**Kick-off: self-assembling tiles for cabin trials**

Research groups want to watch structures build themselves in free fall inside a crewed space station. We build to order, about four sets a year, each for one group.

A set is six free-floating robotic tiles: one pentagon ringed by five hexagons, docked as a cap of a truncated icosahedron. More of the same tiles must later close the whole ball.

**Docking**
- A tile at rest 50 mm from its place, facing it, closes the gap unaided.
- Docked tiles stay together without power, and a joint stands a 3 N straight pull.
- Each tile judges its own joints and lets a wrong one go on command. A release draws at most 20 W.

**Size and handling**
- Each tile stows in a pocket 110 x 110 x 25 mm. A set weighs at most 550 g.
- A crew member's thumb may press the middle of a tile's outer face with 50 N.

**Power and safety**
- The safety file covers one 3.7 V lithium battery in each tile. A charge lasts two hours with ten releases.
- Crew can switch off any tile by hand, even if its software has hung.
- A technician changes the battery with a screwdriver, without soldering.

**Interfaces**
- The charging dock gives 5 V through two sprung pins, 6.5 mm apart, with domed ends 3 mm across.
- On the bench, tiles are programmed over micro-USB. They log motion, joint state and the distance to whatever faces their outer side on a microSD card.

**Cost**
- Aim for 6,000 euros a set in parts and labour, including its share of any tooling over the first year.

Processes and suppliers are open.

# The design

**What holds a tile without power**

There is no weight to carry in orbit. The loads are a thumb, a hand pulling at the group, and the tiles' own joints. The joint comes first, because everything else has to fit round it.

A motor-driven hook would hold well, but it can't draw a tile across 50 mm, so it would need magnets as well. A plain electromagnet can attract, but must stay on. At 18 W for one wall, a 1.85 Wh cell is empty in six minutes. I choose a permanent magnet behind a soft steel pole, with a coil round the pole. The magnet holds for nothing, and a pulse cancels and reverses its pull.

Each unit has a 3 mm stem with a 5 mm head, a coil of 235 turns and a 5 x 1.5 mm N42 ring on the back. The wire is 0.2 mm square and 4.1 m long, so a coil has 1.75 ohm. Two in series, with pack, fuse and switch, make 3.75 ohm. At 8.3 V that is 2.2 A, 18.4 W and 520 ampere-turns. I estimate that the poles let go at 420 and that the joint holds 1.5 N.

That is half of the 3 N asked. Force goes with the square of flux, so 3 N would need about 1.41 x 420 = 592 ampere-turns to release, which 20 W doesn't give. Twice as many units on a wall would have to fire together, at about 37 W. A joint that can't be undone is worse than a weak one, so I keep the small magnet.

All pentagon poles face north and all hexagon poles south, so any fitted hexagon wall attracts any pentagon wall. Two hexagons would repel each other, so their shared walls get no magnets. In a closed ball every hexagon still meets three pentagons. A set then needs 10 + 5 x 6 = 40 units instead of 70, which also saves mass and winding work. Only one tile of a pair fires, because two reversed poles would attract again. The tiles agree on it by radio.

**The pentagon sets the size**

Every wall points at the ball's centre: 20.9 degrees off the tile's axis on a hexagon and 16.5 on the pentagon. The fold is therefore set by the walls alone. A panel sunk 0.6 mm leaves a flat frame on each wall, and the frames touch. The poles lie 0.05 mm below them, so a docked pair has a nominal gap of 0.1 mm.

A print doesn't place a pole that well. The pole floats in wet epoxy while its magnet draws it onto the pad of a ground gauge clamped on the frame.

The pentagon is the tight shape: ten units reach 9.1 mm in from its walls, round a 46 mm main board. With a 48 mm edge they clear the board by just over 1 mm. With 44 mm they would come within 21.8 mm of the axis, inside the board's 23 mm radius. A 55 mm edge would fill the 110 mm pocket. I take 48.

**Three layers in 19 mm**

A coin cell can't give 18 W, which is about 5 A at 3.7 V. Two 1.2 F capacitors in series store the pulse: 0.5 x 0.6 F x 8.3² = 21 J. A boost converter refills them in about a minute.

Laid flat beside the cell, the capacitors would need 34 + 35.5 = 69.5 mm, and the pentagon is only about 64 mm wide inside at the floor. So I stack them. The cell's cover ends at 7.8 mm, the board lies from 9.8 to 11, the taped pack from 13.4 to 17.4, and the lid's top is at 19.

The cell is a stock 500 mAh type, 35.5 x 6.1 mm. Two hours at the logic regulator's full 0.15 A take 300 mAh. Each refill draws about 35 J with losses, or under 3 mAh, so ten take at most 30.

**Shells**

Three shells in two shapes would mean six moulds. Even at 3,000 euros each, that is 4,500 euros a set over the first year's four sets. I print them, the bases and lids in resin and the floor panels in nylon. Bases stand on their floors, so no support touches a docking wall. Resin doesn't melt, so brass M2 inserts are set in epoxy. So are the floor panels', as epoxy grips the grain of sintered nylon.

Base walls are 2 mm thick and the lid's top 1.6 mm. Under 50 N the hexagon's lid, taken as a clamped plate of 39 mm radius at 2.5 GPa, would sink F a²/(16πD) = 1.6 mm. The pack has only 0.75 mm of room over its own plug. Five posts in the lid therefore land on the main board after 0.1 mm. I expect about 19 MPa in the lid, against some 30 where the resin stops springing back.

The lid hooks over two lugs and takes one screw. It lies 1.1 mm inside the rim, so it never touches a neighbour. Gussets reach down inside each rim and back it against a grip. One hexagon's lid also carries a 6 mm square aluminium block, 3 mm high.

The floor has its own hatch to the cell, held by two tongues and the main board's fourth screw, and on a hexagon by one more screw. A foam pad on it presses the cell against three stops, so the cell isn't glued.

A hard drop could crack a resin hatch under the cell, and a damaged lithium cell can burn. Nylon gives where resin cracks, but it is softer and bulges under the pad. I take the pad's push as 10 N at its full squeeze of 0.3 mm, and the panel's give as 0.05 mm per newton. That leaves 10 / (1 + 10 x 0.05 / 0.3) = 3.75 N on a cell that weighs 0.14 N, and a bulge of 0.19 mm. If creep makes the panel three times as soft, 1.7 N is left. The bulge can't pass 0.3 mm, where the pad stops pushing, and the pocket has room for that.

**Sensing and switching off**

Behind a slot in every wall stands an edge board, with a proximity and colour sensor in the slot and a magnetometer on its back. Together they judge the joint. A button in the same slot, pressed with a pen, works a latch that cuts the 3.3 V supply whatever the firmware does. Two ledges with lips catch the board's foot, and keepers on the lid catch its top.

A tile that is docked on every wall, like the ringed pentagon, shows no slot until a neighbour is pulled off. The lid therefore has one more button on the same latch, for a bare finger. It is a tongue of the lid, 6 mm wide, cut free on three sides and thinned to 0.8 mm. Its stem ends 0.3 mm above a switch on the main board, beside the pack and 18 mm from the tile's middle. Pressed down 0.5 mm at 9.4 mm from its root, the tongue sees 1.5 x 2500 x 0.8 x 0.5 / 9.4² = 17 MPa. With the switch it asks about 3 N. The lid's posts land after 0.1 mm, so a thumb on the middle should leave the switch alone. A dot of red paint is to mark the tongue, but it isn't in the model yet.

The range sensor looks out through a 0.8 mm polished window in the lid. A black hood keeps its beam apart from its view.

**Leads and order of work**

Flex links are soldered from main board to edge boards on the open bench. Coil leads carry 2.2 A on plugs rated for 2.5 A. The charging plug has four ways and the cell's three, so neither fits another socket. The pack's leads have a slack loop, so the lid can lie beside the base while plugged in.

1. Bond the contacts, coils, poles and magnets into the base, against the gauge.
2. Lower in the soldered boards and drive three screws.
3. Press the lower plugs home through the open floor.
4. Put in the cell and close the hatch.
5. Plug in the pack, then the cell.
6. Hook on the lid and drive its screw.

To change the cell, a technician takes off the lid, unplugs the cell, undoes the hatch and reverses this.

**Check against the brief**

- Cap and ball: met by the wall angles, 16.5 + 20.9 = 37.4 degrees from pentagon to hexagon and 2 x 20.9 = 41.8 between hexagons.
- Pocket: met. A hexagon is 96 x 83 mm and 19 mm thick, or 22 with the block, in 110 x 110 x 25.
- Mass: met. Hexagons come to about 75.5 g and the pentagon to 78.5, so 5 x 75.5 + 78.5 = 456 g of the 550 allowed. That is over my first estimate of 400 g.
- Closing from 50 mm: to be tested; I expect 60.
- Holding without power: met by the permanent magnets. At the widest gap they give 9 N mm about the rim, where a group turning once a second asks 6.
- 3 N pull: missed, at about 1.5 N, and 1.2 N at the widest gap. A firm tap sheds a tile, so the group is carried by its pentagon. The buyer has to say whether 1.2 N will do in the cabin or a release may draw more than 20 W; in the second case a stronger magnet and its coil have to be worked out, with their room and mass.
- Judging and releasing: to be tested. A pack down at 7.6 V with warm coils leaves 450 ampere-turns against 420, which is thin. If the poles cling, the firmware must hold each pulse back until the pack is full. The push is about 0.10 N against a tile's weight of 0.75 N, so it can't lift a tile on the ground.
- 20 W: 18.4 nominally, but not shown for every tile. At 8.3 V a wall's circuit needs at least 8.3² / 20 = 3.44 ohm, against 3.75, so the tolerances of coils and converter have to be worked out.
- 3.7 V battery: met, with one cell in each tile. The safety file doesn't cover the two capacitors, which hold 21 J at 8.3 V; the buyer has to be asked to add them before release. Two hours with ten releases: met by calculation, with 330 of 500 mAh.
- 50 N thumb: to be tested. The test must also show that the slot round the lid's button starts no crack, and that the thumb doesn't work the button. With the lid off, a base should be held by its corners. The nylon floor panel has still to be drop-tested over a dummy cell, as a damaged lithium cell can burn.
- Switching off: met, with a finger on the lid's button, which faces outward on every docked tile, or with a pen where a wall is free.
- Battery change: met, with two screws on the pentagon or three on a hexagon, and a plug instead of solder.
- Charging pins, micro-USB and microSD: pins and card met, with contacts 4 mm across and 6.5 mm apart, but the pins need a free charging wall, so the ringed pentagon, and the one hexagon that docks to it by its charging wall, must be undocked to charge. The last two are under the lid. Of the micro-USB socket the model has only the post that takes its push, so the socket itself must be drawn in.
- Logging: to be tested, above all the range through the window.
- Cost: not costed. Prints, boards and the hours for winding 40 units must be priced against the 6,000 euros before an order is taken. Printed shells, stock cell and capacitors, and bare walls between hexagons serve it.

The model below has the small magnet, not one for 3 N. No set goes to a crew before the floor panel has passed its drop test, nor before the buyer has answered on the pull and added the capacitors to the safety file.

design.py (build123d, millimetres) builds the pieces and their assembly, and ends with product, the parts list, where each made piece names the folder of its shop programs. Its other words: bodies: what moves as one, the first standing still; joins: how the copies of a body hold; joints: a tree, each at 0 in the pose drawn; flexible: thin and springy; cables: drawn only; order: each copy with the way it comes from, and how far; show: about six seconds of the product at work; yearly: how many are made in a year; spec: the ratings, loads, sizes and flows of such a product; drives: what moves each axis; balances: it walks, flies, swims or balances. Part 1 of 2:

FILE: design.py
"""Test tiles: one pentagon and five hexagons, docked as a cap of a truncated icosahedron.

A tile's own frame: floor on z = 0, lid up, the charging wall (wall 0) toward +x, the other walls counted anticlockwise.
A wall's frame: origin in the middle of its rim, x along it, y up its slope, z out of it.
"""
import math
from collections import Counter

from build123d import *


# ---- The ball
HEXAGON, PENTAGON = 6, 5
EDGE = 48
GOLDEN = (1 + math.sqrt(5)) / 2
RIM_HEIGHT = {HEXAGON: EDGE * GOLDEN**2 * math.sqrt(3) / 2, PENTAGON: EDGE * math.sqrt(12.5 + 4.1 * math.sqrt(5)) / 2}  # above the ball's centre
APOTHEM = {n: EDGE / 2 / math.tan(math.pi / n) for n in RIM_HEIGHT}
LEAN = {n: math.degrees(math.atan(APOTHEM[n] / RIM_HEIGHT[n])) for n in RIM_HEIGHT}  # every wall points at the ball's centre
MAGNET_WALLS = {HEXAGON: (0, 2, 4), PENTAGON: (0, 1, 2, 3, 4)}  # walls between two hexagons keep their holes empty

# ---- Base
DEPTH, EDGE_ROUND = 14, 0.3
WALL, FLOOR = 2, 1.5
PANEL_TOP, PANEL_BOTTOM, PANEL_WIDTHS, PANEL_DEPTH = -1.7, -13.5, (42, 37.5), 0.6  # the sunk panel of each wall
HOLE_X, HOLE_Y, HOLE_D = 12, -7.5, 7.5
SEAT_D, SEAT_AT = 8.3, 1.2  # the coil's seat behind the hole, with 0.2 a side for a fuller winding and glue, and its shoulder
SADDLE_W, SADDLE_TOP, SADDLE_FOOT, SADDLE_TO = 6, -10, -15.2, 4.7  # carries the seat on to behind the coil's middle
SLOT_Y, SLOT_L, SLOT_W = -6.5, 14, 3.2
BED_AT = 2.6  # an edge board lies on a raised bed, so far behind the wall's face
RAMP_W, RAMP_AT = 12.2, 1.2  # its sensor comes straight down a ramp, which meets the slot so far behind the face
LEDGE_X, LEDGE_L, LEDGE_W, LIP_T, LIP_H = 4.8, 2.4, 1.8, 1, 1  # it stands on two ledges, each with a lip behind its foot
GUIDE_W, GUIDE_L = 0.9, 8.3  # and between two ribs, which also tie the wall together between slot and holes
LEAD_IN = 0.3
PLAY = 0.15  # a side, on printed faces
LUG_X, LUG_W, LUG_T, LUG_H, LUG_ROUND, NOSE_H, CORBEL_H = {HEXAGON: 12, PENTAGON: 10}, 3.6, 1.5, 3.2, 0.8, 1.2, 2
LID_POST_R, POST_D = {HEXAGON: 41, PENTAGON: 33}, 6
BOARD_POST_R, BOARD_POST_ANGLES = 20.6, {HEXAGON: (84, 204, 324), PENTAGON: (108, 180, 324)}  # they also centre the cell
USB_POST_R, USB_POST_D = 21.3, 3  # takes the push of the USB plug
RIB_W, RIB_TOP = 2, {HEXAGON: 8, PENTAGON: 5.5}  # each post stands over the floor's opening, on a rib from the nearest corner
CELL_STOP_R, CELL_STOP_W = 16, 3  # a nose on each post keeps the cell off the parts under the board
INSERT_D, INSERT_L, INSERT_HOLE_D, SCREW_D, SCREW_HOLE_D = 3, 4, 3.3, 2, 2.2  # M2; resin doesn't melt, so the knurl is set in epoxy
LID_SCREW_ROOM, BOARD_SCREW_ROOM = 6, 4.5

# ---- Floor panel: a hatch to the cell and to the sockets under the board
HATCH_INSET = 6  # from the floor's edge to the seam
HATCH_T, FLANGE_T, FLANGE_LAP = {HEXAGON: 1, PENTAGON: 1.2}, 0.7, 0.8
TONGUE_X, TONGUE_W, TONGUE_T, TONGUE_ROOT, TOE_L = {HEXAGON: 11, PENTAGON: 6}, 4, 1.2, 2, 0.7  # two tongues hook over the floor
HATCH_POST_ANGLE = 36  # opposite them, its post takes the board's fourth screw
BOSS_R, BOSS_ANGLES, BOSS_TOP, EYE_T = 29, {HEXAGON: (150,), PENTAGON: ()}, 5, 2  # the hexagon's far corner is screwed up against an eye of the base
FOOT_BLEND = 1  # at the root of post and boss
# A hoop round the cell takes the pad's push to the post, and on the hexagon along spokes to boss and tongues
HOOP_R, HOOP_W, HOOP_TOP, SPOKE_ANGLE = 18.3, 1.5, 4, 137  # its inner radius; where the boss's spoke leaves it
HOOP_REACH = 10.4  # it keeps so far from the tongues' edge, to swing clear of the cell
CHEEK_SIZE = (2, 1, 1.6)  # one each side of the cell's protection board keeps it from turning
HATCH_SWING, HATCH_SLIDE = 13, 1.8  # it swings down by so many degrees, and its tongues draw out

# ---- Lid
LID_H, LID_INSET, LID_WALL = 5, 1.1, 1.5
LID_SWING, LID_SLIDE = 35, LID_WALL + 2 * PLAY  # it swings up on its lugs by so many degrees, and draws off them
SILL_LAND, SILL_DROP = 0.6, 0.6
LID_TOP = 1.6
NOTCH_WALLS, NOTCH_W, NOTCH_H, NOTCH_DEPTH = {HEXAGON: (0, 3), PENTAGON: ()}, 9, 4, 0.6  # two opposite finger notches, which run out toward the rim
# Three gussets and two keepers reach down inside each wall and back its rim against a grip. The keepers hook behind the edge board, against the pen
GUSSET_X, GUSSET_W, GUSSET_FOOT, GUSSET_ROOT = 15.5, 1.5, 1, 2.4
KEEPER_X, KEEPER_W, HOOK_L, HOOK_T = 6.9, 2.2, 2.5, 1.5
# Stop posts round the pack land on the main board beside its supports, before a thumb can press the pack onto a part
STOP_L, STOP_W, STOP_GAP = 3, 1.8, 0.1
STOP_POSTS = ((-3.6, -14.7, 0), (14.5, -15.2, 0), (6, 21.7, 0), (-2, 21.7, 0), (-20.7, -3.8, 90))  # x, y and turn
CLEAT_Y, CLEAT_W, CLEAT_H = -15.5, 3, 2.8  # both leads of the pack are pressed into its slit and bedded in silicone
LID_BOSS_D, LID_HOLE_D, WELL_D, WELL_DEPTH = 7, 2.4, 4.6, 2
LID_SCREW_L, BOARD_SCREW_L, HEAD_D, HEAD_H = 8, 5, 4, 1.6  # each head is locked for launch with a dab of silicone
BLOCK_W, BLOCK_H, BLOCK_AT = 6, 3, (37, -14)  # the bright block on one lid; plain aluminium leaves the fields alone
# Stop key: a tongue of the lid, free on three sides, whose stem presses a switch on the main board. Its gap is wider than that of the stop posts
KEY_AT, KEY_W, KEY_TIP, KEY_L, KEY_T, KEY_SLOT, KEY_STEM_D, KEY_GAP = (7.5, -16), 6, 1.4, 10.8, 0.8, 0.6, 2, 0.3
SWITCH_SIZE, SWITCH_KNOB_D, SWITCH_H = (4.2, 2.8, 1.4), 1.6, 1.9

# ---- Range sensor (ST VL53L0X), and the black hood that keeps its beam and its view apart up to a window in the lid
RANGE_AT, RANGE_H, EYE_X = (-10, -16.5), 1, 1.5
HOOD_L, HOOD_W, HOOD_WALL, HOOD_GAP, HOOD_FOOT, SEPTUM_T, EYE_W, WINDOW_T = 8.6, 5.4, 0.6, 0.5, 1, 1, 2, 0.8
HOOD_CLEAR = 0.4  # under its feet, so that the stop posts land first

# ---- Electro-permanent magnet: steel pole, coil, neodymium ring
# The pentagon's poles are all north and the hexagons' all south, and the pulse must drive each the other way. Plus on a coil's outer tail drives its
# face north, and on the inner tail south. Every 2-way socket has plus on its second pin, so the two shapes' leads are spliced the other way round
COIL_ENDS = {HEXAGON: ((1, "inner"), (-1, "outer")), PENTAGON: ((-1, "outer"), (1, "inner"))}  # the coil and the tail that minus and plus lead to
POLE_D = 5
# Neither print nor coil places a pole. It floats in wet epoxy while its magnet draws it onto a pad of a ground steel gauge, which is clamped
# on the wall's frame. That holds it to 0.02, and the gap of a docked pair between 0.06 and 0.14
POLE_SUNK, POLE_FLOAT = 0.05, 0.25  # the height of the gauge's pads, so that the frames set the fold; the glue line between head and coil
POLE_OUT = SEAT_AT - POLE_SUNK  # from the coil's front to the pole's face
POLE_HEAD = POLE_OUT - POLE_FLOAT
LAND_D, CROWN = 3, 0.3  # the face falls away round a flat land, which gathers the flux
STEM_D, SPIGOT_D, SPIGOT_L, SPIGOT_CHAMFER = 3, 1.4, 0.5, 0.15
WIRE_W, COIL_LAYERS, LAYER_TURNS = 0.2, 10, 23  # square wire, 0.23 over its enamel: 235 turns, 4.1 m, 1.75 ohm
WIRE_PITCH = 0.24  # from turn to turn and from layer to layer, with the enamel and 4% slack
COIL_ID = STEM_D + 0.1
COIL_OD, COIL_L = COIL_ID + 2 * COIL_LAYERS * WIRE_PITCH, (LAYER_TURNS + 1) * WIRE_PITCH
# With an even number of layers both ends lie at the rear. Each runs off toward -y: its x, its z and its length
COIL_TAILS = {"inner": ((COIL_ID + WIRE_PITCH) / 2, COIL_L + WIRE_W / 2, 4.6), "outer": ((WIRE_PITCH - COIL_OD) / 2, COIL_L - WIRE_PITCH / 2, 2.5)}
COIL_TURN = 120  # in the wall, so that they point to its middle and down
TAIL_ROOM = 0.4  # between inner tail and magnet: 0.15 for the print, and 4% more length of coil
POLE_L = POLE_OUT + COIL_L + WIRE_PITCH + TAIL_ROOM  # to the magnet's shoulder
MAGNET_D, MAGNET_BORE, MAGNET_L = 5, 1.5, 1.5  # N42; a larger one is more than the pulse can surely overcome
TAPE_T, WRAP_L, WRAP_AT = 0.1, 2, 3.7

# ---- Charging contacts
CONTACT_X, CONTACT_Y, CONTACT_D, CONTACT_HOLE_D, CONTACT_T = 3.25, -12, 4, 1.4, 0.3
TAIL_W, TAIL_REACH, TAIL_BEND_R = 1.5, 4.25, 0.5
LEG_L = 4

# ---- Boards
BOARD_D, BOARD_T = 46, 1.2
BOARD_Z = 9.8  # so that the tallest part under it (1.45) clears a stock cell by 0.5
EDGE_BOARD_L, EDGE_BOARD_W, EDGE_BOARD_T, EDGE_BOARD_Y, EDGE_BOARD_R = 13.5, 9, 0.8, -7, 0.5
FLEX_WAYS, FLEX_W, FLEX_T, FLEX_FROM, FLEX_LAP, FLEX_LOW = 5, 5, 0.15, 19.8, 2.2, 2.6
FLEX_CORNERS = {HEXAGON: (24.2, 30.5), PENTAGON: (23.5, 24.1)}  # where it leaves the board's level and reaches its lowest
FLEX_BEND_R = {HEXAGON: 2, PENTAGON: 1}

# ---- Molex Pico-EZmate, 1.2 mm pitch, 2.5 A on AWG 28: 78171 socket, into whose open top the 78172 plug is pressed
PITCH, TRAY_BACK, TRAY_FRONT, TRAY_SIDE, TRAY_H, TRAY_WALL, TRAY_FLOOR, MATED_H = 1.2, -1.98, 2.52, 1.5, 1.4, 0.4, 0.2, 1.65
GRIP = 0.02  # a plug or the card is so much larger than its socket
SOCKET_OUT, SOCKET_OFF = 21.4, 6  # under the board: its outer side toward its wall, and its middle beside that wall's flex link
COIL_SOCKET_SIDE = {HEXAGON: {0: 1, 2: 1, 4: -1}, PENTAGON: {0: 1, 1: -1, 2: -1, 3: -1, 4: 1}}
CHARGE_WAYS, CHARGE_PINS = 4, (2, 3)  # so that it fits no coil's socket; minus and plus take the two ways that lie outside the cell's rim
PACK_SOCKET_AT, CELL_SOCKET_R, CELL_ANGLE = (19.7, -2.8), 19.8, 155  # on top of the board

# ---- microSD card (11 x 15) in a Hirose DM3D socket
CARD_SOCKET_AT, CARD_SOCKET_SIZE = (-8.3, -3.5), (11.95, 11.45, 1.55)
CARD_W, CARD_L, CARD_T, CARD_Z, CARD_OUT, CARD_NOSE = 11, 15, 0.75, 0.6, 10, (1.3, 5.5)

# ---- Cell and pulse capacitors (CAP-XX GS230)
CELL_D, CELL_H, GUARD_SIZE = 35.5, 6.1, (3, 8, 2)  # a 3555 case over its sleeve and welded tabs
PAD_D, PAD_T, PAD_Z, PAD_SQUEEZE = 26, 1, 0.9, 0.3  # the pad presses the cell against its stops
CELL_Z = PAD_Z + PAD_T - PAD_SQUEEZE
CAP_L, CAP_W, CAP_T, PACK_Y = 39, 17, 3.8, 3.5
TAB_L, TAB_W, TAB_T, TAB_Y = 3.5, 3, 0.2, 5.5
BAND_L, SLEEVE_L = 11, 7
# Inside the tape's flap all six tabs are soldered flat on a strip of board, which carries balance resistors, fuse and leads
STRIP_L, STRIP_W, STRIP_T, STRIP_GAP = 33, 6.5, 0.8, 0.3
STRIP_X = CAP_L / 2 + STRIP_GAP + STRIP_W / 2  # its middle, from that of the pack
LEAD_HOLE_X, LEAD_HOLE_Y, LEAD_HOLE_D = 1.6, 15, 0.6

# ---- Leads: stranded AWG 28, over the insulation
LEAD_D = 0.6
DROP_X, LANE_X, LANE_Z, LINK_Z, CHARGE_Z = 1.5, 6, 4.9, 3.9, 5.7  # along a wall, where they drop from the plug and rise to a coil; the levels they run on
CELL_LOOP_R = 25.3  # round the board's rim, with 5 mm to spare for plugging
# The pack's leads run to the cleat and on in a slack loop along the lugs' wall, so that the lid can lie on its back beside the base while plugged
PACK_LANE_X, PACK_LEVELS, LOOP_Y, LOOP_L, LOOP_W = 27.2, (15.6, 16.4), {HEXAGON: -23, PENTAGON: -19.5}, 20, 4.5

# ---- The floating cluster
APEX_Z, ROLL, TILT, SPIN = 102.2, -9, -37, 86
CHARGING_WALL_TURNS = (-1, 1, 3, -1, 1)  # of each hexagon, in walls from the one that faces outward
BLOCK_TILE = 4
DRIFT = 60  # from so far the magnets still draw a resting tile in, in about 6 s


def polar(radius, angle):
    return radius * math.cos(math.radians(angle)), radius * math.sin(math.radians(angle))


def point(frame, x=0, y=0, z=0):
    return (frame * Pos(x, y, z)).position


def wall_angle(n, k):
    return 360 / n * k


def wall(n, k):
    """The frame of wall k in a tile of n sides."""
    return Rot(0, 0, wall_angle(n, k) + 90) * Pos(0, -APOTHEM[n], DEPTH) * Rot(90 + LEAN[n], 0, 0)


def apothem_at(n, z, inside=0):
    """From the tile's axis to the wall at height z, or to a face that lies so far inside the wall."""
    return APOTHEM[n] - (DEPTH - z) * math.tan(math.radians(LEAN[n])) - inside / math.cos(math.radians(LEAN[n]))


def in_wall(n, y, inside):
    """A point of wall 0's section, so far up its slope and so far inside its face: its distance from the tile's axis, and its height."""
    p = point(wall(n, 0), 0, y, -inside)
    return p.X, p.Z


def across(n, k, x):
    """The plane of a section through wall k, so far from its middle."""
    return Plane(Rot(0, 0, wall_angle(n, k)) * Plane.XZ.offset(x).location)


def ramp_foot(n):
    """Ramp and rim have one upright inner face, which rises from here."""
    return in_wall(n, SLOT_Y + SLOT_W / 2, RAMP_AT)


def outline(n, apothem):
    with BuildSketch(mode=Mode.PRIVATE) as sketch:
        RegularPolygon(apothem, n, major_radius=False, rotation=180 / n)
    return sketch.sketch


def lug_frame(n):
    """The lid hooks onto the last wall, and is screwed down in a far corner."""
    return Rot(0, 0, wall_angle(n, -1))


def lid_post_at(n):
    return polar(LID_POST_R[n], wall_angle(n, 1.5))


def hatch_frame(n):
    """The floor panel hooks in at the last wall but one."""
    return Rot(0, 0, wall_angle(n, -2))


def seam_at(n):
    return apothem_at(n, 0) - HATCH_INSET


def board_posts(n):
    return [polar(BOARD_POST_R, angle) for angle in BOARD_POST_ANGLES[n]]


HATCH_POST_AT = polar(BOARD_POST_R, HATCH_POST_ANGLE)


def hatch_bosses(n):
    return [polar(BOSS_R, angle) for angle in BOSS_ANGLES[n]]


def hatch_seats(n):
    """The tops of the floor panel's post and boss, each with an insert."""
    return [(*HATCH_POST_AT, BOARD_Z), *[(x, y, BOSS_TOP) for x, y in hatch_bosses(n)]]


def usb_post_at(n):
    return polar(USB_POST_R, wall_angle(n, -1.5))


def socket_width(pins):
    return PITCH * (pins - 1) + 2 * TRAY_SIDE


def pin_row(pins):
    return [PITCH * (i - (pins - 1) / 2) for i in range(pins)]


def sockets(n):
    """Each socket of a main board: its place in the tile and its number of pins. Those under the board send their leads to the middle of the wall."""
    def under(k, side, pins):
        out = SOCKET_OUT - socket_width(pins) / 2
        return Rot(0, 0, wall_angle(n, k)) * Pos(out, side * SOCKET_OFF, BOARD_Z) * Rot(0, 0, -90 * side) * Rot(180, 0, 0), pins

    top = Pos(0, 0, BOARD_Z + BOARD_T)
    return {**{f"coil {k}": under(k, side, 2) for k, side in COIL_SOCKET_SIDE[n].items()}, "charge": under(0, -1, CHARGE_WAYS),
            "pack": (top * Pos(*PACK_SOCKET_AT) * Rot(0, 0, -90), 2), "cell": (top * Rot(0, 0, CELL_ANGLE) * Pos(CELL_SOCKET_R, 0), 3)}


def coil_at(n, k, side):
    """The frame of a coil's front face, with z into the tile."""
    return wall(n, k) * Pos(side * HOLE_X, HOLE_Y, -SEAT_AT) * Rot(180, 0, 0) * Rot(0, 0, -side * COIL_TURN)


# ---------------------------------------------------------------- Shells
def make_base(n):
    lid_inside = APOTHEM[n] - LID_INSET - LID_WALL
    lug_front, lug_back = lid_inside - PLAY, lid_inside - PLAY - LUG_T
    nose_tip, lug_top = APOTHEM[n] - LID_INSET, DEPTH + LUG_H
    contacts = [(-CONTACT_X, CONTACT_Y), (CONTACT_X, CONTACT_Y)]
    holes = [(-HOLE_X, HOLE_Y), (HOLE_X, HOLE_Y)]
    rim_inside, ramp_z = ramp_foot(n)
    board_foot, board_back = EDGE_BOARD_Y - EDGE_BOARD_W / 2, BED_AT + EDGE_BOARD_T
    with BuildPart() as room:  # the hollow, less the band along the rim, the corner post for the lid screw and the ribs
        for z in (FLOOR, DEPTH):
            with BuildSketch(Plane.XY.offset(z)):
                add(outline(n, apothem_at(n, z, WALL)))
        loft()
        with BuildSketch():
            add(outline(n, rim_inside))
        extrude(amount=DEPTH, mode=Mode.INTERSECT)
        with BuildSketch():
            with Locations(lid_post_at(n)):
                Circle(POST_D / 2)
            with Locations(Rot(0, 0, wall_angle(n, 1.5)) * Pos(LID_POST_R[n] + POST_D, 0)):
                Rectangle(2 * POST_D, POST_D)
        extrude(amount=DEPTH, mode=Mode.SUBTRACT)
        with BuildSketch():
            for post in [*board_posts(n), usb_post_at(n)]:
                x, y = min((polar(EDGE, wall_angle(n, k + 0.5)) for k in range(n)), key=lambda corner: math.dist(corner, post))
                with Locations(Pos(*post) * Rot(0, 0, math.degrees(math.atan2(y - post[1], x - post[0])))):
                    Rectangle(EDGE, RIB_W, align=(Align.MIN, Align.CENTER))
        extrude(amount=RIB_TOP[n], mode=Mode.SUBTRACT)
        for angle in BOSS_ANGLES[n]:  # the eye over the floor panel's boss, on a rib from its corner
            with Locations(Rot(0, 0, angle) * Pos(BOSS_R, 0, BOSS_TOP)):
                Cylinder(POST_D / 2, EYE_T, align=(Align.CENTER, Align.CENTER, Align.MIN), mode=Mode.SUBTRACT)
            with BuildSketch(Plane(Rot(0, 0, angle) * Plane.XZ.location)):
                eye, beside, top = BOSS_R + HEAD_D / 2 + LEAD_IN, BOSS_R + POST_D / 2 + FOOT_BLEND + LEAD_IN, RIB_TOP[n] + EYE_T / 2
                Polygon((eye, BOSS_TOP), (beside - FOOT_BLEND, BOSS_TOP), (beside, FLOOR), (EDGE, FLOOR), (EDGE, top), (eye, top), align=None)
            extrude(amount=RIB_W / 2, both=True, mode=Mode.SUBTRACT)
    with BuildPart() as lug:  # a hook for the lid, on a corbel, with round shoulders
        with BuildSketch(Plane.XZ):
            Polygon((apothem_at(n, DEPTH - CORBEL_H, WALL - LEAD_IN), DEPTH - CORBEL_H), (apothem_at(n, DEPTH, WALL - LEAD_IN), DEPTH), (lug_front, DEPTH),
                    (lug_front, lug_top - NOSE_H), (nose_tip - LEAD_IN, lug_top - NOSE_H), (nose_tip, lug_top - NOSE_H + LEAD_IN),
                    (nose_tip, lug_top - LEAD_IN), (nose_tip - LEAD_IN, lug_top), (lug_back, lug_top), (lug_back, DEPTH - CORBEL_H / 2), align=None)
        extrude(amount=LUG_W / 2, both=True)
        with BuildSketch(Plane.YZ):
            RectangleRounded(LUG_W, 2 * lug_top, LUG_ROUND)
        extrude(amount=APOTHEM[n], mode=Mode.INTERSECT)
    with BuildPart() as base:
        for z in (0, DEPTH):
            with BuildSketch(Plane.XY.offset(z)):
                add(outline(n, apothem_at(n, z)))
        loft()
        fillet(base.edges(), EDGE_ROUND)
        add(room.part, mode=Mode.SUBTRACT)
        for inset, depth in ((0, FLANGE_T), (FLANGE_LAP, FLOOR)):  # rebate and opening for the floor panel
            with BuildSketch():
                add(outline(n, seam_at(n) - inset))
            extrude(amount=depth, mode=Mode.SUBTRACT)

        faces = [Plane(wall(n, k)) for k in range(n)]
        insides = [face.offset(-WALL) for face in faces]
        for face in faces:
            for sunk in (0, PANEL_DEPTH):  # the panel, with sloping sides
                top, bottom = (width / 2 - sunk for width in PANEL_WIDTHS)
                with BuildSketch(face.offset(-sunk)):
                    Polygon((-bottom, PANEL_BOTTOM + sunk), (bottom, PANEL_BOTTOM + sunk), (top, PANEL_TOP - sunk), (-top, PANEL_TOP - sunk), align=None)
            loft(mode=Mode.SUBTRACT)
        with BuildSketch(*insides):  # beds of the edge boards
            with Locations((0, EDGE_BOARD_Y)):
                Rectangle(EDGE_BOARD_L + 2 * PLAY, EDGE_BOARD_W)
        extrude(amount=WALL - BED_AT)
        with BuildSketch(*faces):  # magnet holes and sensor slots
            with Locations(*holes):
                Circle(HOLE_D / 2)
            with Locations((0, SLOT_Y)):
                SlotOverall(SLOT_L, SLOT_W)
        extrude(amount=-BED_AT, mode=Mode.SUBTRACT)
        with BuildSketch(Plane.XY.offset(ramp_z - SLOT_W / 2)):  # upright ramps over the slots
            with PolarLocations(rim_inside, n):
                Rectangle(BED_AT, RAMP_W, align=(Align.MAX, Align.CENTER))
        extrude(amount=DEPTH, mode=Mode.SUBTRACT)
        with Locations(*[wall(n, k) * Pos(x, y, -WALL) * Rot(180, 0, 0) for k in MAGNET_WALLS[n] for x, y in holes]):  # coil seats, from inside
            CounterSinkHole(SEAT_D / 2, SEAT_D / 2 + LEAD_IN, WALL - SEAT_AT, 90)
        with BuildSketch(*[insides[k] for k in MAGNET_WALLS[n]]):  # saddles under the coils
            with Locations(*[(x, SADDLE_TOP) for x, _ in holes]):
                Rectangle(SADDLE_W, SADDLE_TOP - SADDLE_FOOT, align=(Align.CENTER, Align.MAX))
            with Locations(*holes):
                Circle(SEAT_D / 2, mode=Mode.SUBTRACT)
        extrude(amount=WALL - SADDLE_TO)
        lip, z = in_wall(n, board_foot, board_back + PLAY)
        with BuildSketch(*[across(n, k, x) for k in range(n) for x in (-LEDGE_X, LEDGE_X)]):  # ledges under the edge boards, with their lips
            Polygon(in_wall(n, board_foot, WALL), (lip, z), (lip, z + LIP_H - LEAD_IN), (lip - LEAD_IN, z + LIP_H), (lip - LIP_T, z + LIP_H),
                    (lip - LIP_T, z - LIP_H), in_wall(n, board_foot - LEDGE_W, WALL), align=None)
        extrude(amount=LEDGE_L / 2, both=True)
        with BuildSketch(*insides):  # guides beside them
            with Locations(*[(side * (EDGE_BOARD_L / 2 + PLAY + GUIDE_W / 2), EDGE_BOARD_Y + (EDGE_BOARD_W - GUIDE_L) / 2) for side in (-1, 1)]):
                Rectangle(GUIDE_W, GUIDE_L)
        extrude(amount=WALL - board_back)

        with BuildSketch(faces[0]):  # seats of the charging contacts
            with Locations(*contacts):
                Circle(CONTACT_D / 2 + PLAY)
        extrude(amount=-PANEL_DEPTH, mode=Mode.SUBTRACT)
        with BuildSketch(faces[0]):  # slots for their legs
            slot_w = CONTACT_T + TAIL_BEND_R + PLAY
            with Locations(*[(side * (CONTACT_X + TAIL_REACH + PLAY - slot_w / 2), CONTACT_Y) for side in (-1, 1)]):
                Rectangle(slot_w, TAIL_W + 2 * PLAY)
        extrude(amount=-WALL, mode=Mode.SUBTRACT)

        with Locations(*[lug_frame(n) * Pos(0, x) for x in (-LUG_X[n], LUG_X[n])]):
            add(lug.part)

        with BuildSketch(Plane.XY.offset(FLOOR)):  # posts of the main board, with the cell's stops
            with Locations(*board_posts(n)):
                Circle(POST_D / 2)
            with Locations(*[Rot(0, 0, angle) * Pos(CELL_STOP_R, 0) for angle in BOARD_POST_ANGLES[n]]):
                Rectangle(BOARD_POST_R - CELL_STOP_R, CELL_STOP_W, align=(Align.MIN, Align.CENTER))
            with Locations(usb_post_at(n)):
                Circle(USB_POST_D / 2)
        extrude(amount=BOARD_Z - FLOOR)
        bay, groove, groove_top, stops = CELL_D / 2 + PLAY, HOOP_R + HOOP_W + LEAD_IN, HOOP_TOP + LEAD_IN, CELL_Z + CELL_H + TAPE_T
        with BuildSketch(Plane.XZ):  # the cell's bay, which widens below for the floor panel's hoop
            Polygon((0, 0), (groove, 0), (groove, groove_top), (bay + LEAD_IN, groove_top), (bay, groove_top + LEAD_IN), (bay, stops), (0, stops), align=None)
        revolve(axis=Axis.Z, mode=Mode.SUBTRACT)
        for seats, depth in (([(*lid_post_at(n), DEPTH)], LID_SCREW_ROOM), ([(x, y, BOARD_Z) for x, y in board_posts(n)], BOARD_SCREW_ROOM)):
            with Locations(*seats):  # seats of the inserts
                CounterSinkHole(INSERT_HOLE_D / 2, INSERT_HOLE_D / 2 + LEAD_IN, INSERT_L, 90)
                Hole(SCREW_HOLE_D / 2, depth)
        for x, y in hatch_bosses(n):  # the eye's hole
            with Locations((x, y, BOSS_TOP + EYE_T)):
                Hole(LID_HOLE_D / 2, EYE_T)
    return base.part


def make_floor_panel(n):
    seam, plate = seam_at(n), HATCH_T[n]
    edge, tip, top = seam - FLANGE_LAP - PLAY, seam + TOE_L, FLOOR + TONGUE_T
    seats = hatch_seats(n)
    with BuildPart() as posts:  # post and boss, blended into the panel and hollowed for the cell
        for x, y, z in seats:
            with Locations((x, y, plate)):
                Cylinder(POST_D / 2, z - plate, align=(Align.CENTER, Align.CENTER, Align.MIN))
                Cone(POST_D / 2 + FOOT_BLEND, POST_D / 2, 2 * FOOT_BLEND, align=(Align.CENTER, Align.CENTER, Align.MIN))
        with BuildSketch():
            Circle(CELL_D / 2 + PLAY)
        extrude(amount=BOARD_Z, mode=Mode.SUBTRACT)
    with BuildPart() as panel:
        for apothem, height in ((seam - PLAY, FLANGE_T), (edge, plate)):
            with BuildSketch():
                add(outline(n, apothem))
            extrude(amount=height)
        with BuildSketch(Plane.XY.offset(plate)):  # pocket for the cell's pad
            Circle(PAD_D / 2 + 2 * PLAY)
        extrude(amount=PAD_Z - plate, mode=Mode.SUBTRACT)
        for x in (-TONGUE_X[n], TONGUE_X[n]):  # tongues, relieved behind the toe for the swing
            with BuildSketch(across(n, -2, x)):
                Polygon((edge - TONGUE_ROOT, plate), (edge, plate), (edge, FLOOR + LEAD_IN), (seam, FLOOR), (tip - LEAD_IN, FLOOR),
                        (tip, FLOOR + LEAD_IN), (tip, top), (edge - TONGUE_ROOT, top), align=None)
            extrude(amount=TONGUE_W / 2, both=True)
        with Locations(Rot(0, 0, CELL_ANGLE) * Pos((CELL_D + GUARD_SIZE[0]) / 2, 0, plate)):  # cheeks
            with GridLocations(0, GUARD_SIZE[1] + CHEEK_SIZE[1] + 2 * LEAD_IN, 1, 2):
                Box(*CHEEK_SIZE, align=(Align.CENTER, Align.CENTER, Align.MIN))
        with BuildSketch(Plane.XY.offset(plate)):  # hoop and spokes
            Circle(HOOP_R + HOOP_W)
            with Locations(hatch_frame(n) * Pos(seam - HOOP_REACH, 0)):
                Rectangle(EDGE, EDGE, align=(Align.MIN, Align.CENTER), mode=Mode.SUBTRACT)
            for boss in hatch_bosses(n):
                roots = [tuple(point(hatch_frame(n), edge - TONGUE_ROOT / 2, x))[:2] for x in (-TONGUE_X[n], TONGUE_X[n])]
                for start, end in [(polar(HOOP_R, SPOKE_ANGLE), boss), *[((0, 0), root) for root in roots]]:
                    SlotCenterPoint(((start[0] + end[0]) / 2, (start[1] + end[1]) / 2), end, HOOP_W)
            Circle(HOOP_R, mode=Mode.SUBTRACT)
            with Locations(Rot(0, 0, CELL_ANGLE) * Pos(CELL_D / 2, 0)):
                Rectangle(2 * GUARD_SIZE[0], GUARD_SIZE[1] + 2 * LEAD_IN, mode=Mode.SUBTRACT)
        extrude(amount=HOOP_TOP - plate)
        add(posts.part)
        with Locations(*seats):  # seats of the inserts
            CounterSinkHole(INSERT_HOLE_D / 2, INSERT_HOLE_D / 2 + LEAD_IN, INSERT_L, 90)
        with Locations(seats[0]):
            Hole(SCREW_HOLE_D / 2, BOARD_SCREW_ROOM)
    return panel.part


def make_lid(n):
    outside, ceiling = APOTHEM[n] - LID_INSET, LID_H - LID_TOP
    inside, sill, head = outside - LID_WALL, LUG_H - NOSE_H - PLAY, LUG_H + PLAY
    board_top, behind = EDGE_BOARD_Y + EDGE_BOARD_W / 2, BED_AT + EDGE_BOARD_T + PLAY
    shoulder, (throat, roof), tip = ramp_foot(n)[0] - PLAY, in_wall(n, board_top + PLAY, behind), board_top - HOOK_L
    spigot = [(shoulder - LEAD_IN, roof), (shoulder, roof + LEAD_IN), (shoulder, DEPTH), (inside, DEPTH), (inside, DEPTH + ceiling)]  # at the tile's heights
    gusset = [*spigot, (inside - GUSSET_ROOT, DEPTH + ceiling), (shoulder - GUSSET_FOOT, roof)]
    keeper = [*spigot, (apothem_at(n, DEPTH + ceiling, behind + HOOK_T), DEPTH + ceiling), in_wall(n, tip, behind + HOOK_T),
              in_wall(n, tip, behind + LEAD_IN), in_wall(n, tip + LEAD_IN, behind), (throat, roof)]
    with BuildPart() as lid:
        with BuildSketch():
            add(outline(n, outside))
        extrude(amount=LID_H)
        fillet([e for e in lid.edges() if e.center().Z > 1], EDGE_ROUND)
        with BuildSketch():  # the hollow, less the screw's boss
            add(outline(n, inside))
            with Locations(lid_post_at(n)):
                Circle(LID_BOSS_D / 2, mode=Mode.SUBTRACT)
            with Locations(Rot(0, 0, wall_angle(n, 1.5)) * Pos(LID_POST_R[n] + LID_BOSS_D, 0)):
                Rectangle(2 * LID_BOSS_D, LID_BOSS_D, mode=Mode.SUBTRACT)
        extrude(amount=ceiling, mode=Mode.SUBTRACT)
        with Locations((*lid_post_at(n), LID_H)):
            CounterBoreHole(LID_HOLE_D / 2, WELL_D / 2, WELL_DEPTH)
        with BuildSketch(*[across(n, -1, x) for x in (-LUG_X[n], LUG_X[n])]):  # windows for the lugs
            Polygon((inside, sill - SILL_DROP), (outside - SILL_LAND, sill), (outside, sill), (outside, head), (inside, head), align=None)
        extrude(amount=LUG_W / 2 + PLAY, both=True, mode=Mode.SUBTRACT)
        for k in NOTCH_WALLS[n]:  # finger notches
            with BuildSketch(across(n, k, 0)):
                Polygon((outside, LID_H - NOTCH_H), (outside, LID_H), (outside - NOTCH_DEPTH, LID_H), align=None)
            extrude(amount=NOTCH_W / 2, both=True, mode=Mode.SUBTRACT)
        for section, width, row in ((gusset, GUSSET_W, (-GUSSET_X, 0, GUSSET_X)), (keeper, KEEPER_W, (-KEEPER_X, KEEPER_X))):
            with BuildSketch(*[across(n, k, x) for k in range(n) for x in row]):
                Polygon(*[(r, z - DEPTH) for r, z in section], align=None)
            extrude(amount=width / 2, both=True)
        with BuildSketch(Plane.XY.offset(ceiling)):  # stop posts
            with Locations(*[Pos(x, y) * Rot(0, 0, turn) for x, y, turn in STOP_POSTS]):
                RectangleRounded(STOP_L, STOP_W, 2 * LEAD_IN)
        extrude(amount=BOARD_Z + BOARD_T + STOP_GAP - DEPTH - ceiling)
        with BuildSketch(Plane.XY.offset(ceiling)):  # cleat
            with Locations((PACK_LANE_X, CLEAT_Y)):
                RectangleRounded(CLEAT_W, CLEAT_W, LEAD_IN)
                Rectangle(LEAD_D, CLEAT_W, mode=Mode.SUBTRACT)
        extrude(amount=-CLEAT_H)
        key_x, key_tip = KEY_AT[0], KEY_AT[1] + KEY_TIP
        with BuildSketch():  # slot round the stop key, with round ends
            with Locations((key_x, key_tip + KEY_SLOT)):
                Rectangle(KEY_W + 2 * KEY_SLOT, KEY_L + KEY_SLOT, align=(Align.CENTER, Align.MAX))
            with Locations((key_x, key_tip)):
                Rectangle(KEY_W, KEY_L, align=(Align.CENTER, Align.MAX), mode=Mode.SUBTRACT)
            with Locations(*[(key_x + side * (KEY_W + KEY_SLOT) / 2, key_tip - KEY_L) for side in (-1, 1)]):
                Circle(KEY_SLOT)
        extrude(amount=LID_H, mode=Mode.SUBTRACT)
        with BuildSketch(Plane.XY.offset(LID_H - KEY_T)):  # the key is thinned from below
            with Locations((key_x, key_tip)):
                Rectangle(KEY_W, KEY_L, align=(Align.CENTER, Align.MAX))
        extrude(amount=KEY_T - LID_TOP, mode=Mode.SUBTRACT)
        with BuildSketch(Plane.XY.offset(LID_H - KEY_T)):  # its stem
            with Locations(KEY_AT):
                Circle(KEY_STEM_D / 2)
        extrude(amount=BOARD_Z + BOARD_T + SWITCH_H + KEY_GAP - DEPTH - LID_H + KEY_T)
        with BuildSketch(Plane.XY.offset(LID_H - WINDOW_T)):  # pocket for the hood; its floor is the range sensor's window
            with Locations(RANGE_AT):
                Rectangle(HOOD_L + 2 * PLAY, HOOD_W + 2 * PLAY)
        extrude(amount=WINDOW_T - LID_TOP, mode=Mode.SUBTRACT)
    return lid.part


def make_range_hood():
    """z = 0 is the top of the main board. Its feet stand lower than its mouth, so that it can never touch the sensor."""
    mouth, top = RANGE_H + HOOD_GAP, DEPTH + LID_H - WINDOW_T - BOARD_Z - BOARD_T
    with BuildPart() as hood:
        with BuildSketch(Plane.XY.offset(mouth)):
            Rectangle(HOOD_L, HOOD_W)
        extrude(amount=top - mouth)
        with BuildSketch(Plane.XY.offset(mouth)):  # feet
            with GridLocations(HOOD_L - HOOD_FOOT, 0, 2, 1):
                Rectangle(HOOD_FOOT, HOOD_W)
        extrude(amount=HOOD_CLEAR - mouth)
        for side in (-1, 1):  # a flaring tunnel for each eye
            for z, length, width in ((mouth, 2 * EYE_X - SEPTUM_T, EYE_W), (top, (HOOD_L - SEPTUM_T) / 2 - HOOD_WALL, HOOD_W - 2 * HOOD_WALL)):
                with BuildSketch(Plane.XY.offset(z)):
                    with Locations((side * (SEPTUM_T + length) / 2, 0)):
                        Rectangle(length, width)
            loft(mode=Mode.SUBTRACT)
    return hood.part


def make_lid_block():
    with BuildPart() as block:
        with BuildSketch():
            Rectangle(BLOCK_W, BLOCK_W)
        extrude(amount=BLOCK_H)
    return block.part


def make_hexagon_base():
    return make_base(HEXAGON)


def make_pentagon_base():
    return make_base(PENTAGON)


def make_hexagon_floor_panel():
    return make_floor_panel(HEXAGON)


def make_pentagon_floor_panel():
    return make_floor_panel(PENTAGON)


def make_hexagon_lid():
    return make_lid(HEXAGON)


def make_pentagon_lid():
    return make_lid(PENTAGON)


# ---------------------------------------------------------------- Docking magnet: z runs from the pole's face into the tile
def make_pole():
    head, stem, spigot, end, c = POLE_D / 2, STEM_D / 2, SPIGOT_D / 2, POLE_L + SPIGOT_L, SPIGOT_CHAMFER
    with BuildPart() as pole:
        with BuildSketch(Plane.XZ):
            Polygon((0, 0), (LAND_D / 2, 0), (head, CROWN), (head, POLE_HEAD), (stem, POLE_HEAD), (stem, POLE_L - LEAD_IN), (stem - LEAD_IN, POLE_L),
                    (spigot, POLE_L), (spigot, end - c), (spigot - c, end), (0, end), align=None)
        revolve(axis=Axis.Z)
    return pole.part


def make_ring(outside, inside, length):
    with BuildPart() as ring:
        with BuildSketch():
            Circle(outside / 2)
            Circle(inside / 2, mode=Mode.SUBTRACT)
        extrude(amount=length)
    return ring.part


def make_coil():
    with BuildPart() as coil:
        add(make_ring(COIL_OD, COIL_ID, COIL_L))
        for x, z, length in COIL_TAILS.values():
            with BuildSketch(Plane.XZ):
                with Locations((x, z)):
                    Rectangle(WIRE_W, WIRE_W)
            extrude(amount=length)
    return coil.part


def make_magnet_wrap():
    return make_ring(COIL_OD + 2 * TAPE_T, COIL_OD, WRAP_L)


def make_magnet():
    with BuildPart() as magnet:
        add(make_ring(MAGNET_D, MAGNET_BORE, MAGNET_L))
        chamfer(magnet.edges().filter_by(GeomType.CIRCLE), 0.15)
    return magnet.part


def make_charging_contact():
    """A ring with a tail along +x, whose leg is bent down through the wall."""
    bend_x, outer_r = TAIL_REACH - CONTACT_T - TAIL_BEND_R, TAIL_BEND_R + CONTACT_T
    with BuildPart() as contact:
        with BuildSketch():
            Circle(CONTACT_D / 2)
            Rectangle(bend_x, TAIL_W, align=(Align.MIN, Align.CENTER))
            Circle(CONTACT_HOLE_D / 2, mode=Mode.SUBTRACT)
        extrude(amount=CONTACT_T)
        with BuildSketch(Plane.XZ):
            with Locations((bend_x, -TAIL_BEND_R)):
                Circle(outer_r)
                Circle(TAIL_BEND_R, mode=Mode.SUBTRACT)
                Rectangle(outer_r, outer_r, align=Align.MIN, mode=Mode.INTERSECT)
            with Locations((TAIL_REACH, -TAIL_BEND_R)):
                Rectangle(CONTACT_T, LEG_L - TAIL_BEND_R, align=Align.MAX)
        extrude(amount=TAIL_W / 2, both=True)
    return contact.part


# ---------------------------------------------------------------- Boards and what is soldered to them
def make_main_board(n):
    with BuildPart() as board:
        with BuildSketch():
            Circle(BOARD_D / 2)
            with Locations(*board_posts(n), HATCH_POST_AT):
                Circle(SCREW_HOLE_D / 2, mode=Mode.SUBTRACT)
        extrude(amount=BOARD_T)
    return board.part


def make_hexagon_board():
    return make_main_board(HEXAGON)


def make_pentagon_board():
    return make_main_board(PENTAGON)


def make_edge_board():
    with BuildPart() as board:
        with BuildSketch():
            RectangleRounded(EDGE_BOARD_L, EDGE_BOARD_W, EDGE_BOARD_R)
        extrude(amount=EDGE_BOARD_T)
    return board.part


def make_stop_switch():
    with BuildPart() as switch:
        Box(*SWITCH_SIZE, align=(Align.CENTER, Align.CENTER, Align.MIN))
        Cylinder(SWITCH_KNOB_D / 2, SWITCH_H, align=(Align.CENTER, Align.CENTER, Align.MIN))
    return switch.part


def make_flex_link(n):
    """From the underside of the main board down to the floor and up the back of the edge board."""
    behind, level = BED_AT + EDGE_BOARD_T + FLEX_T / 2, BOARD_Z - FLEX_T / 2
    end = (wall(n, 0) * Pos(0, EDGE_BOARD_Y - EDGE_BOARD_W / 2 + FLEX_LAP, -behind)).position
    leaves, lowest = FLEX_CORNERS[n]
    with BuildPart() as link:
        with BuildLine(Plane.XZ) as run:
            FilletPolyline((FLEX_FROM, level), (leaves, level), (lowest, FLEX_LOW), (apothem_at(n, FLEX_LOW, behind), FLEX_LOW), (end.X, end.Z), radius=FLEX_BEND_R[n])
        with BuildSketch(Plane.YZ.offset(FLEX_FROM)):
            with Locations((0, level)):
                Rectangle(FLEX_W, FLEX_T)
        sweep(path=run.wire())
    return link.part


def plug_outline(pins, wider=0):
    with BuildSketch(mode=Mode.PRIVATE) as section:
        with Locations((TRAY_FRONT - TRAY_WALL, 0)):
            Rectangle(TRAY_FRONT - TRAY_BACK - 2 * TRAY_WALL, socket_width(pins) - 2 * TRAY_WALL + wider, align=(Align.MAX, Align.CENTER))
            Rectangle(TRAY_WALL, pins * PITCH, align=(Align.MIN, Align.CENTER))  # the leads' nose, which also keys it
    return section.sketch


def make_socket(pins):
    """Its leads leave toward +x."""
    with BuildPart() as socket:
        with BuildSketch():
            with Locations((TRAY_BACK, 0)):
                Rectangle(TRAY_FRONT - TRAY_BACK, socket_width(pins), align=(Align.MIN, Align.CENTER))
        extrude(amount=TRAY_H)
        with BuildSketch(Plane.XY.offset(TRAY_FLOOR)):
            add(plug_outline(pins))
        extrude(amount=TRAY_H, mode=Mode.SUBTRACT)
    return socket.part


def make_plug(pins):
    """In the frame of its socket."""
    with BuildPart() as plug:
        with BuildSketch(Plane.XY.offset(TRAY_FLOOR)):
            add(plug_outline(pins, GRIP))
        extrude(amount=MATED_H - TRAY_FLOOR)
        chamfer(plug.faces().sort_by(Axis.Z)[0].edges().filter_by(Axis.X).filter_by(lambda e: e.length > PITCH), LEAD_IN)
    return plug.part


def card_outline():
    with BuildSketch(mode=Mode.PRIVATE) as card:
        with Locations((0, CARD_OUT - CARD_L / 2)):
            RectangleRounded(CARD_W, CARD_L, 0.6)
        with Locations((-CARD_W / 2, CARD_OUT - CARD_L)):
            Rectangle(*CARD_NOSE, align=Align.MIN, mode=Mode.SUBTRACT)
    return card.sketch


def make_card_socket():
    with BuildPart() as socket:
        Box(*CARD_SOCKET_SIZE, align=(Align.CENTER, Align.CENTER, Align.MIN))
        with BuildSketch(Plane.XY.offset(CARD_Z)):
            add(card_outline())
        extrude(amount=CARD_T - GRIP, mode=Mode.SUBTRACT)
    return socket.part


def make_memory_card():
    with BuildPart() as card:
        with BuildSketch():
            add(card_outline())
        extrude(amount=CARD_T)
    return card.part


# ---------------------------------------------------------------- Cell and capacitor pack
def make_cell():
    with BuildPart() as cell:
        with BuildSketch():
            Circle(CELL_D / 2)
        extrude(amount=CELL_H)
        fillet(cell.edges().filter_by(GeomType.CIRCLE), 0.5)
        with BuildSketch():  # protection board and thermistor, toward +x
            with Locations((CELL_D / 2, 0)):
                Rectangle(2 * GUARD_SIZE[0], GUARD_SIZE[1])
        extrude(amount=GUARD_SIZE[2])
    return cell.part


def make_cell_pad():
    with BuildPart() as pad:
        with BuildSketch():
            Circle(PAD_D / 2)
        extrude(amount=PAD_T)
    return pad.part


def make_cell_cover():
    """Insulates the cell from the parts under the board"""
    with BuildPart() as cover:
        with BuildSketch():
            Circle(CELL_D / 2)
        extrude(amount=TAPE_T)
    return cover.part


def make_capacitor():
    with BuildPart() as capacitor:
        Box(CAP_L, CAP_W, CAP_T)
        fillet(capacitor.edges().filter_by(Axis.X), 0.8)
        with BuildSketch():  # minus, balance and plus tabs
            with Locations(*[(CAP_L / 2, y) for y in (-TAB_Y, 0, TAB_Y)]):
                Rectangle(TAB_L, TAB_W, align=(Align.MIN, Align.CENTER))
        extrude(amount=TAB_T / 2, both=True)
    return capacitor.part


def make_pack_board():
    with BuildPart() as board:
        with BuildSketch():
            RectangleRounded(STRIP_W, STRIP_L, EDGE_BOARD_R)
            with Locations(*[(LEAD_HOLE_X, y) for y in (-LEAD_HOLE_Y, LEAD_HOLE_Y)]):
                Circle(LEAD_HOLE_D / 2, mode=Mode.SUBTRACT)
        extrude(amount=STRIP_T)
    return board.part


def make_pack_tape(sleeve=0):
    """A band round both capacitors; at the tabs it runs on as a sleeve, folded shut between the two leads."""
    with BuildPart() as tape:
        with BuildSketch(Plane.YZ.offset(sleeve)):
            RectangleRounded(2 * CAP_W + 2 * TAPE_T, CAP_T + 2 * TAPE_T, 0.8 + TAPE_T)
            RectangleRounded(2 * CAP_W, CAP_T, 0.8, mode=Mode.SUBTRACT)
        extrude(amount=-BAND_L - sleeve)
        if sleeve:
            with BuildSketch(Plane.YZ.offset(sleeve)):
                Rectangle(CAP_W + 2 * TAB_Y - TAB_W, CAP_T)
            extrude(amount=-TAPE_T)
    return tape.part


# ---------------------------------------------------------------- Standard parts
def make_screw(length):
    with BuildPart() as screw:
        with BuildSketch():
            Circle(HEAD_D / 2)
        extrude(amount=HEAD_H)
        fillet(screw.edges().sort_by(Axis.Z)[-1], 0.8)
        with BuildSketch():
            Circle(SCREW_D / 2)
        extrude(amount=-length)
        chamfer(screw.edges().sort_by(Axis.Z)[0], 0.24)
        with BuildSketch(Plane.XY.offset(HEAD_H)):  # cross recess
            Rectangle(2.1, 0.5)
            Rectangle(0.5, 2.1)
        extrude(amount=-1, mode=Mode.SUBTRACT)
    return screw.part


def make_insert():
    with BuildPart() as insert:
        with BuildSketch():
            Circle(INSERT_D / 2)
            Circle(SCREW_D / 2, mode=Mode.SUBTRACT)
        extrude(amount=-INSERT_L)
    return insert.part


# ---------------------------------------------------------------- The cluster
CLUSTER = Pos(0, 0, APEX_Z) * Rot(0, ROLL, 0) * Rot(TILT, 0, 0) * Rot(0, 0, SPIN) * Pos(0, 0, -RIM_HEIGHT[PENTAGON])
FOLD = LEAN[PENTAGON] + LEAN[HEXAGON]

PENTAGON_AT = CLUSTER * Pos(0, 0, RIM_HEIGHT[PENTAGON] - DEPTH)
HEXAGONS_AT = [CLUSTER * Rot(0, 0, wall_angle(PENTAGON, k)) * Rot(0, FOLD, 0) * Pos(0, 0, RIM_HEIGHT[HEXAGON] - DEPTH) * Rot(0, 0, wall_angle(HEXAGON, turns))
               for k, turns in enumerate(CHARGING_WALL_TURNS)]
PACK_AT = Pos(0, PACK_Y, DEPTH + LID_H - LID_TOP - TAPE_T - CAP_T / 2)
STRIP_AT = PACK_AT * Pos(STRIP_X, 0, -TAB_T / 2 - STRIP_T)
CELL_AT = Rot(0, 0, CELL_ANGLE) * Pos(0, 0, CELL_Z)
X, Y, Z = Vector(1, 0, 0), Vector(0, 1, 0), Vector(0, 0, 1)
SHELL, FROSTED, AMBER, YELLOW, IVORY = "#dcdccf plastic", "frosted clear plastic", "#b5621b plastic", "#dca414 plastic", "#e9e1c8 plastic"

places, counts = {}, Counter()
bodies, joins, order, cables, magnet_units = {}, [], [], [], {}


def way(frame, vector):
    return point(frame, *vector) - point(frame)


def listed(vector):
    return [round(v, 4) for v in vector]


def lead(body, tile, finish, corners):
    """A lead along straight runs, with every corner rounded to a little over three diameters."""
    corners = [point(tile, *c) for c in corners]
    runs = [(b - a).normalized() for a, b in zip(corners, corners[1:])]
    through = [(corners[0], runs[0])]
    for corner, before, after in zip(corners[1:], runs, runs[1:]):
        back = 3.2 * LEAD_D * math.tan(math.radians(before.get_angle(after)) / 2)
        through += [(corner - before * back, before), (corner + after * back, after)]
    through.append((corners[-1], runs[-1]))
    cables.append({"d": LEAD_D, "finish": finish, "through": [[body, listed(p), listed(v)] for p, v in through]})


def wire_tile(body, n, tile):
    plugs = sockets(n)

    def from_plug(name, pin, to):
        """Where a lead leaves its plug, and its first corner, so far from the socket's middle."""
        place, pins = plugs[name]
        return [point(place, x, pin_row(pins)[pin], MATED_H / 2) for x in (TRAY_FRONT, to)]

    def at_level(p, z):
        return Vector(p.X, p.Y, z)

    def behind_coils(k, x, z):
        return point(Rot(0, 0, wall_angle(n, k)), apothem_at(n, z, SEAT_AT + COIL_L), x, z)

    def tail(k, side, end):
        x, z, length = COIL_TAILS[end]
        return point(coil_at(n, k, side), x, -length, z)

    for k in MAGNET_WALLS[n]:  # two coils in series on each plug; each lead is soldered to a tail, and the splice is set in epoxy
        for pin, (side, end) in enumerate(COIL_ENDS[n]):
            plug = from_plug(f"coil {k}", pin, SOCKET_OFF - DROP_X)
            lead(body, tile, AMBER, [*plug, at_level(plug[1], LANE_Z), behind_coils(k, side * LANE_X, LANE_Z), tail(k, side, end)])
        lead(body, tile, AMBER, [tail(k, 1, "outer"), *[behind_coils(k, side * LANE_X, LINK_Z) for side in (1, -1)], tail(k, -1, "inner")])

    for pin, side, colour in zip(CHARGE_PINS, (-1, 1), ("black", "red")):  # to the legs of the charging contacts
        plug = from_plug("charge", pin, SOCKET_OFF - DROP_X)
        leg = point(wall(n, 0), side * (CONTACT_X + TAIL_REACH - CONTACT_T / 2), CONTACT_Y - TAIL_W / 4, -PANEL_DEPTH - LEG_L)
        lead(body, tile, f"{colour} plastic", [*plug, at_level(plug[1], CHARGE_Z), behind_coils(0, side * (LANE_X - 2 * LEAD_D), CHARGE_Z), leg])

    for pin, colour in enumerate(("red", "black", "white")):  # plus, minus, thermistor
        plug, guard = from_plug("cell", pin, CELL_LOOP_R - CELL_SOCKET_R), point(CELL_AT, CELL_D / 2 + GUARD_SIZE[0], pin_row(3)[pin], GUARD_SIZE[2] / 2)
        lead(body, tile, f"{colour} plastic", [*plug, at_level(plug[1], guard.Z), guard])

    loop = Pos(PACK_LANE_X, LOOP_Y[n]) * lug_frame(n)  # x toward the lugs' wall, y along it
    for pin, (side, z) in enumerate(zip((-1, 1), PACK_LEVELS)):  # minus, plus
        plug, hole = from_plug("pack", pin, PACK_SOCKET_AT[1] - CLEAT_Y + 2 * pin * LEAD_D), point(STRIP_AT, LEAD_HOLE_X, side * LEAD_HOLE_Y, STRIP_T + LEAD_D / 2)
        slack = [point(loop, x, y, z) for x, y in ((-LOOP_W, -LOOP_L), (0, -LOOP_L), (0, 0))]
        lead(body, tile, "black plastic", [plug[0], at_level(plug[1], plug[1].Z + (1 + pin) * LEAD_D), *slack, (PACK_LANE_X, hole.Y, z), hole])


def build_tile(body, n, tile):
    """Places, joins and order of assembly of one tile."""
    shape, up = {HEXAGON: "Hexagon", PENTAGON: "Pentagon"}[n], way(tile, Z)
    bodies[body] = []

    def copy(piece, place=Location()):
        counts[piece] += 1
        places.setdefault(piece, []).append(tile * place)
        bodies[body].append(f"{piece}-{counts[piece]}")
        return bodies[body][-1]

    def put(copies, *moves):
        if len(moves) == 1:
            return {"put": copies, "from": listed(moves[0].normalized()), "travel": round(moves[0].length, 2)}
        return {"put": copies, "path": [listed(move) for move in moves]} if moves else {"put": copies}

    def group(name, steps):
        order.append({"group": f"{body} {name}".strip(), "steps": steps})
        return ["@" + order[-1]["group"]]

    base = copy(f"{shape} base")
    inserts = [copy("Insert", Pos(*at)) for at in [(*lid_post_at(n), DEPTH), *[(x, y, BOARD_Z) for x, y in board_posts(n)]]]
    contacts = [copy("Charging contact", wall(n, 0) * Pos(0, CONTACT_Y, -PANEL_DEPTH) * Rot(0, 0, turn) * Pos(CONTACT_X, 0)) for turn in (0, 180)]
    joins.extend([piece, base, "glue"] for piece in inserts + contacts)  # epoxy
    steps, cores = [put([base]), put(inserts, up * 20), put(contacts, way(tile * wall(n, 0), Z * 10))], []
    for k in MAGNET_WALLS[n]:  # the coils go in from inside, the poles from outside, and the magnets onto their spigots; the gauge then sets the poles
        for side in (-1, 1):
            seat = coil_at(n, k, side)
            inward = way(tile * seat, Z)
            coil, wrap = copy("Coil", seat), copy("Magnet wrap", seat * Pos(0, 0, WRAP_AT))
            pole, magnet = copy("Pole", seat * Pos(0, 0, -POLE_OUT)), copy("Magnet", seat * Pos(0, 0, POLE_L - POLE_OUT))
            joins.extend([[coil, base, "glue"], [wrap, coil, "glue"], [pole, coil, "glue"], [magnet, pole, "glue"]])
            steps.append(put(group(f"coil {k}{'ab'[side > 0]}", [put([coil]), {"put": [wrap], "in_place": "wound"}]), inward * 2.3, up * 20))
            cores += [put([pole], inward * -10), put([magnet], inward * (SPIGOT_L + LEAD_IN), up * 20)]
            magnet_units[body, k] = pole, coil

    # Main board, links and edge boards are soldered on the open bench, without cell or pack, and go in as one
    board = copy(f"{shape} board", Pos(0, 0, BOARD_Z))
    card_place = Pos(*CARD_SOCKET_AT, BOARD_Z + BOARD_T)
    card_socket, card = copy("Card socket", card_place), copy("Memory card", card_place * Pos(0, 0, CARD_Z))
    stop_switch = copy("Stop switch", Pos(*KEY_AT, BOARD_Z + BOARD_T))
    joins.extend([[card_socket, board, "solder"], [card, card_socket, "press"], [stop_switch, board, "solder"]])
    on_bench, plug_in = [put([board]), put([card_socket, stop_switch], up * 10), put([card], way(tile, Y * CARD_W), up * 10)], {}
    for name, (place, pins) in sockets(n).items():
        socket, plug = (copy(f"{part} {pins}-way", place) for part in ("Socket", "Plug"))
        joins.extend([[socket, board, "solder"], [plug, socket, "press"]])
        on_bench.append(put([socket], way(tile * place, Z * 10)))
        plug_in[name] = put([plug], way(tile * place, Z * 12))
    for k in range(n):
        link, edge_board = copy(f"{shape} flex link", Rot(0, 0, wall_angle(n, k))), copy("Edge board", wall(n, k) * Pos(0, EDGE_BOARD_Y, -BED_AT - EDGE_BOARD_T))
        joins.extend([[link, board, "solder"], [link, edge_board, "solder"], [edge_board, base, "glue"]])  # a dab of silicone, for while the lid is off
        on_bench += [put([link], up * -15), put([edge_board], way(tile * wall(n, k), Z * 10))]
    screws = [copy("Board screw", Pos(x, y, BOARD_Z + BOARD_T)) for x, y in [*board_posts(n), HATCH_POST_AT]]
    last = [plug_in.pop(name) for name in ("pack", "cell")]
    # The plugs under the board are pressed home through the open floor, once the board is screwed down
    steps += [*cores, put(group("electronics", on_bench), up * 20), put(screws[:-1], up * 20), *plug_in.values()]

    cell, cover = copy("Cell", CELL_AT), copy("Cell cover", CELL_AT * Pos(0, 0, CELL_H))
    panel, pad = copy(f"{shape} floor panel"), copy("Cell pad", Pos(0, 0, PAD_Z))
    inserts = [copy("Insert", Pos(*at)) for at in hatch_seats(n)]
    floor_screws = screws[-1:] + [copy("Board screw", Pos(x, y, BOSS_TOP + EYE_T)) for x, y in hatch_bosses(n)]
    joins.extend([[cover, cell, "glue"], *[[piece, panel, "glue"] for piece in (pad, *inserts)]])
    hinge = tile * hatch_frame(n) * Pos(seam_at(n) - PLAY, 0, FLANGE_T)
    swing = {"at": listed(point(hinge)), "axis": listed(way(hinge, -Y)), "angle": HATCH_SWING}
    steps += [put(group("cell", [put([cell]), put([cover], up * 10)]), up * -20),
              {**put(group("floor", [put([panel]), put([pad, *inserts], up * 20)]), way(hinge, X * -HATCH_SLIDE), up * -20), "turn": swing},
              put(floor_screws, up * 20), *last]

    lid, hood = copy(f"{shape} lid", Pos(0, 0, DEPTH)), copy("Range hood", Pos(*RANGE_AT, BOARD_Z + BOARD_T))
    capacitors = [copy("Capacitor", PACK_AT * Pos(0, side * CAP_W / 2)) for side in (-1, 1)]
    strip = copy("Pack board", STRIP_AT)
    tapes = [copy("Tab tape", PACK_AT * Pos(CAP_L / 2, 0)), copy("Foot tape", PACK_AT * Pos(BAND_L - CAP_L / 2, 0))]
    joins.extend([capacitor, strip, "solder"] for capacitor in capacitors)
    joins.extend([tape, other, "glue"] for tape in tapes for other in (lid, *capacitors))  # to the lid with silicone
    joins.append([hood, lid, "glue"])
    pack = group("pack", [put([strip]), *[put([capacitor], way(tile, X * -10)) for capacitor in capacitors], {"put": tapes, "in_place": "wound"}])
    closed = group("lid", [put([lid]), put([hood], up * -10), put(pack, up * -10)])
    screw = copy("Lid screw", Pos(*lid_post_at(n), DEPTH + LID_H - WELL_DEPTH))
    hinge = tile * lug_frame(n) * Pos(APOTHEM[n] - LID_INSET, 0, DEPTH)
    swing = {"at": listed(point(hinge)), "axis": listed(way(hinge, Y)), "angle": LID_SWING}
    steps += [{**put(closed, way(hinge, X * LID_SLIDE), up * 10), "turn": swing}, put([screw], up * 15)]
    if body == f"hexagon {BLOCK_TILE}":
        block = copy("Lid block", Pos(*BLOCK_AT, DEPTH + LID_H))
        joins.append([block, lid, "glue"])
        steps.append(put([block], up * 10))
    wire_tile(body, n, tile)
    return group("", steps)


docking = [{"put": build_tile("pentagon", PENTAGON, PENTAGON_AT)}]
joints, drives = [], []
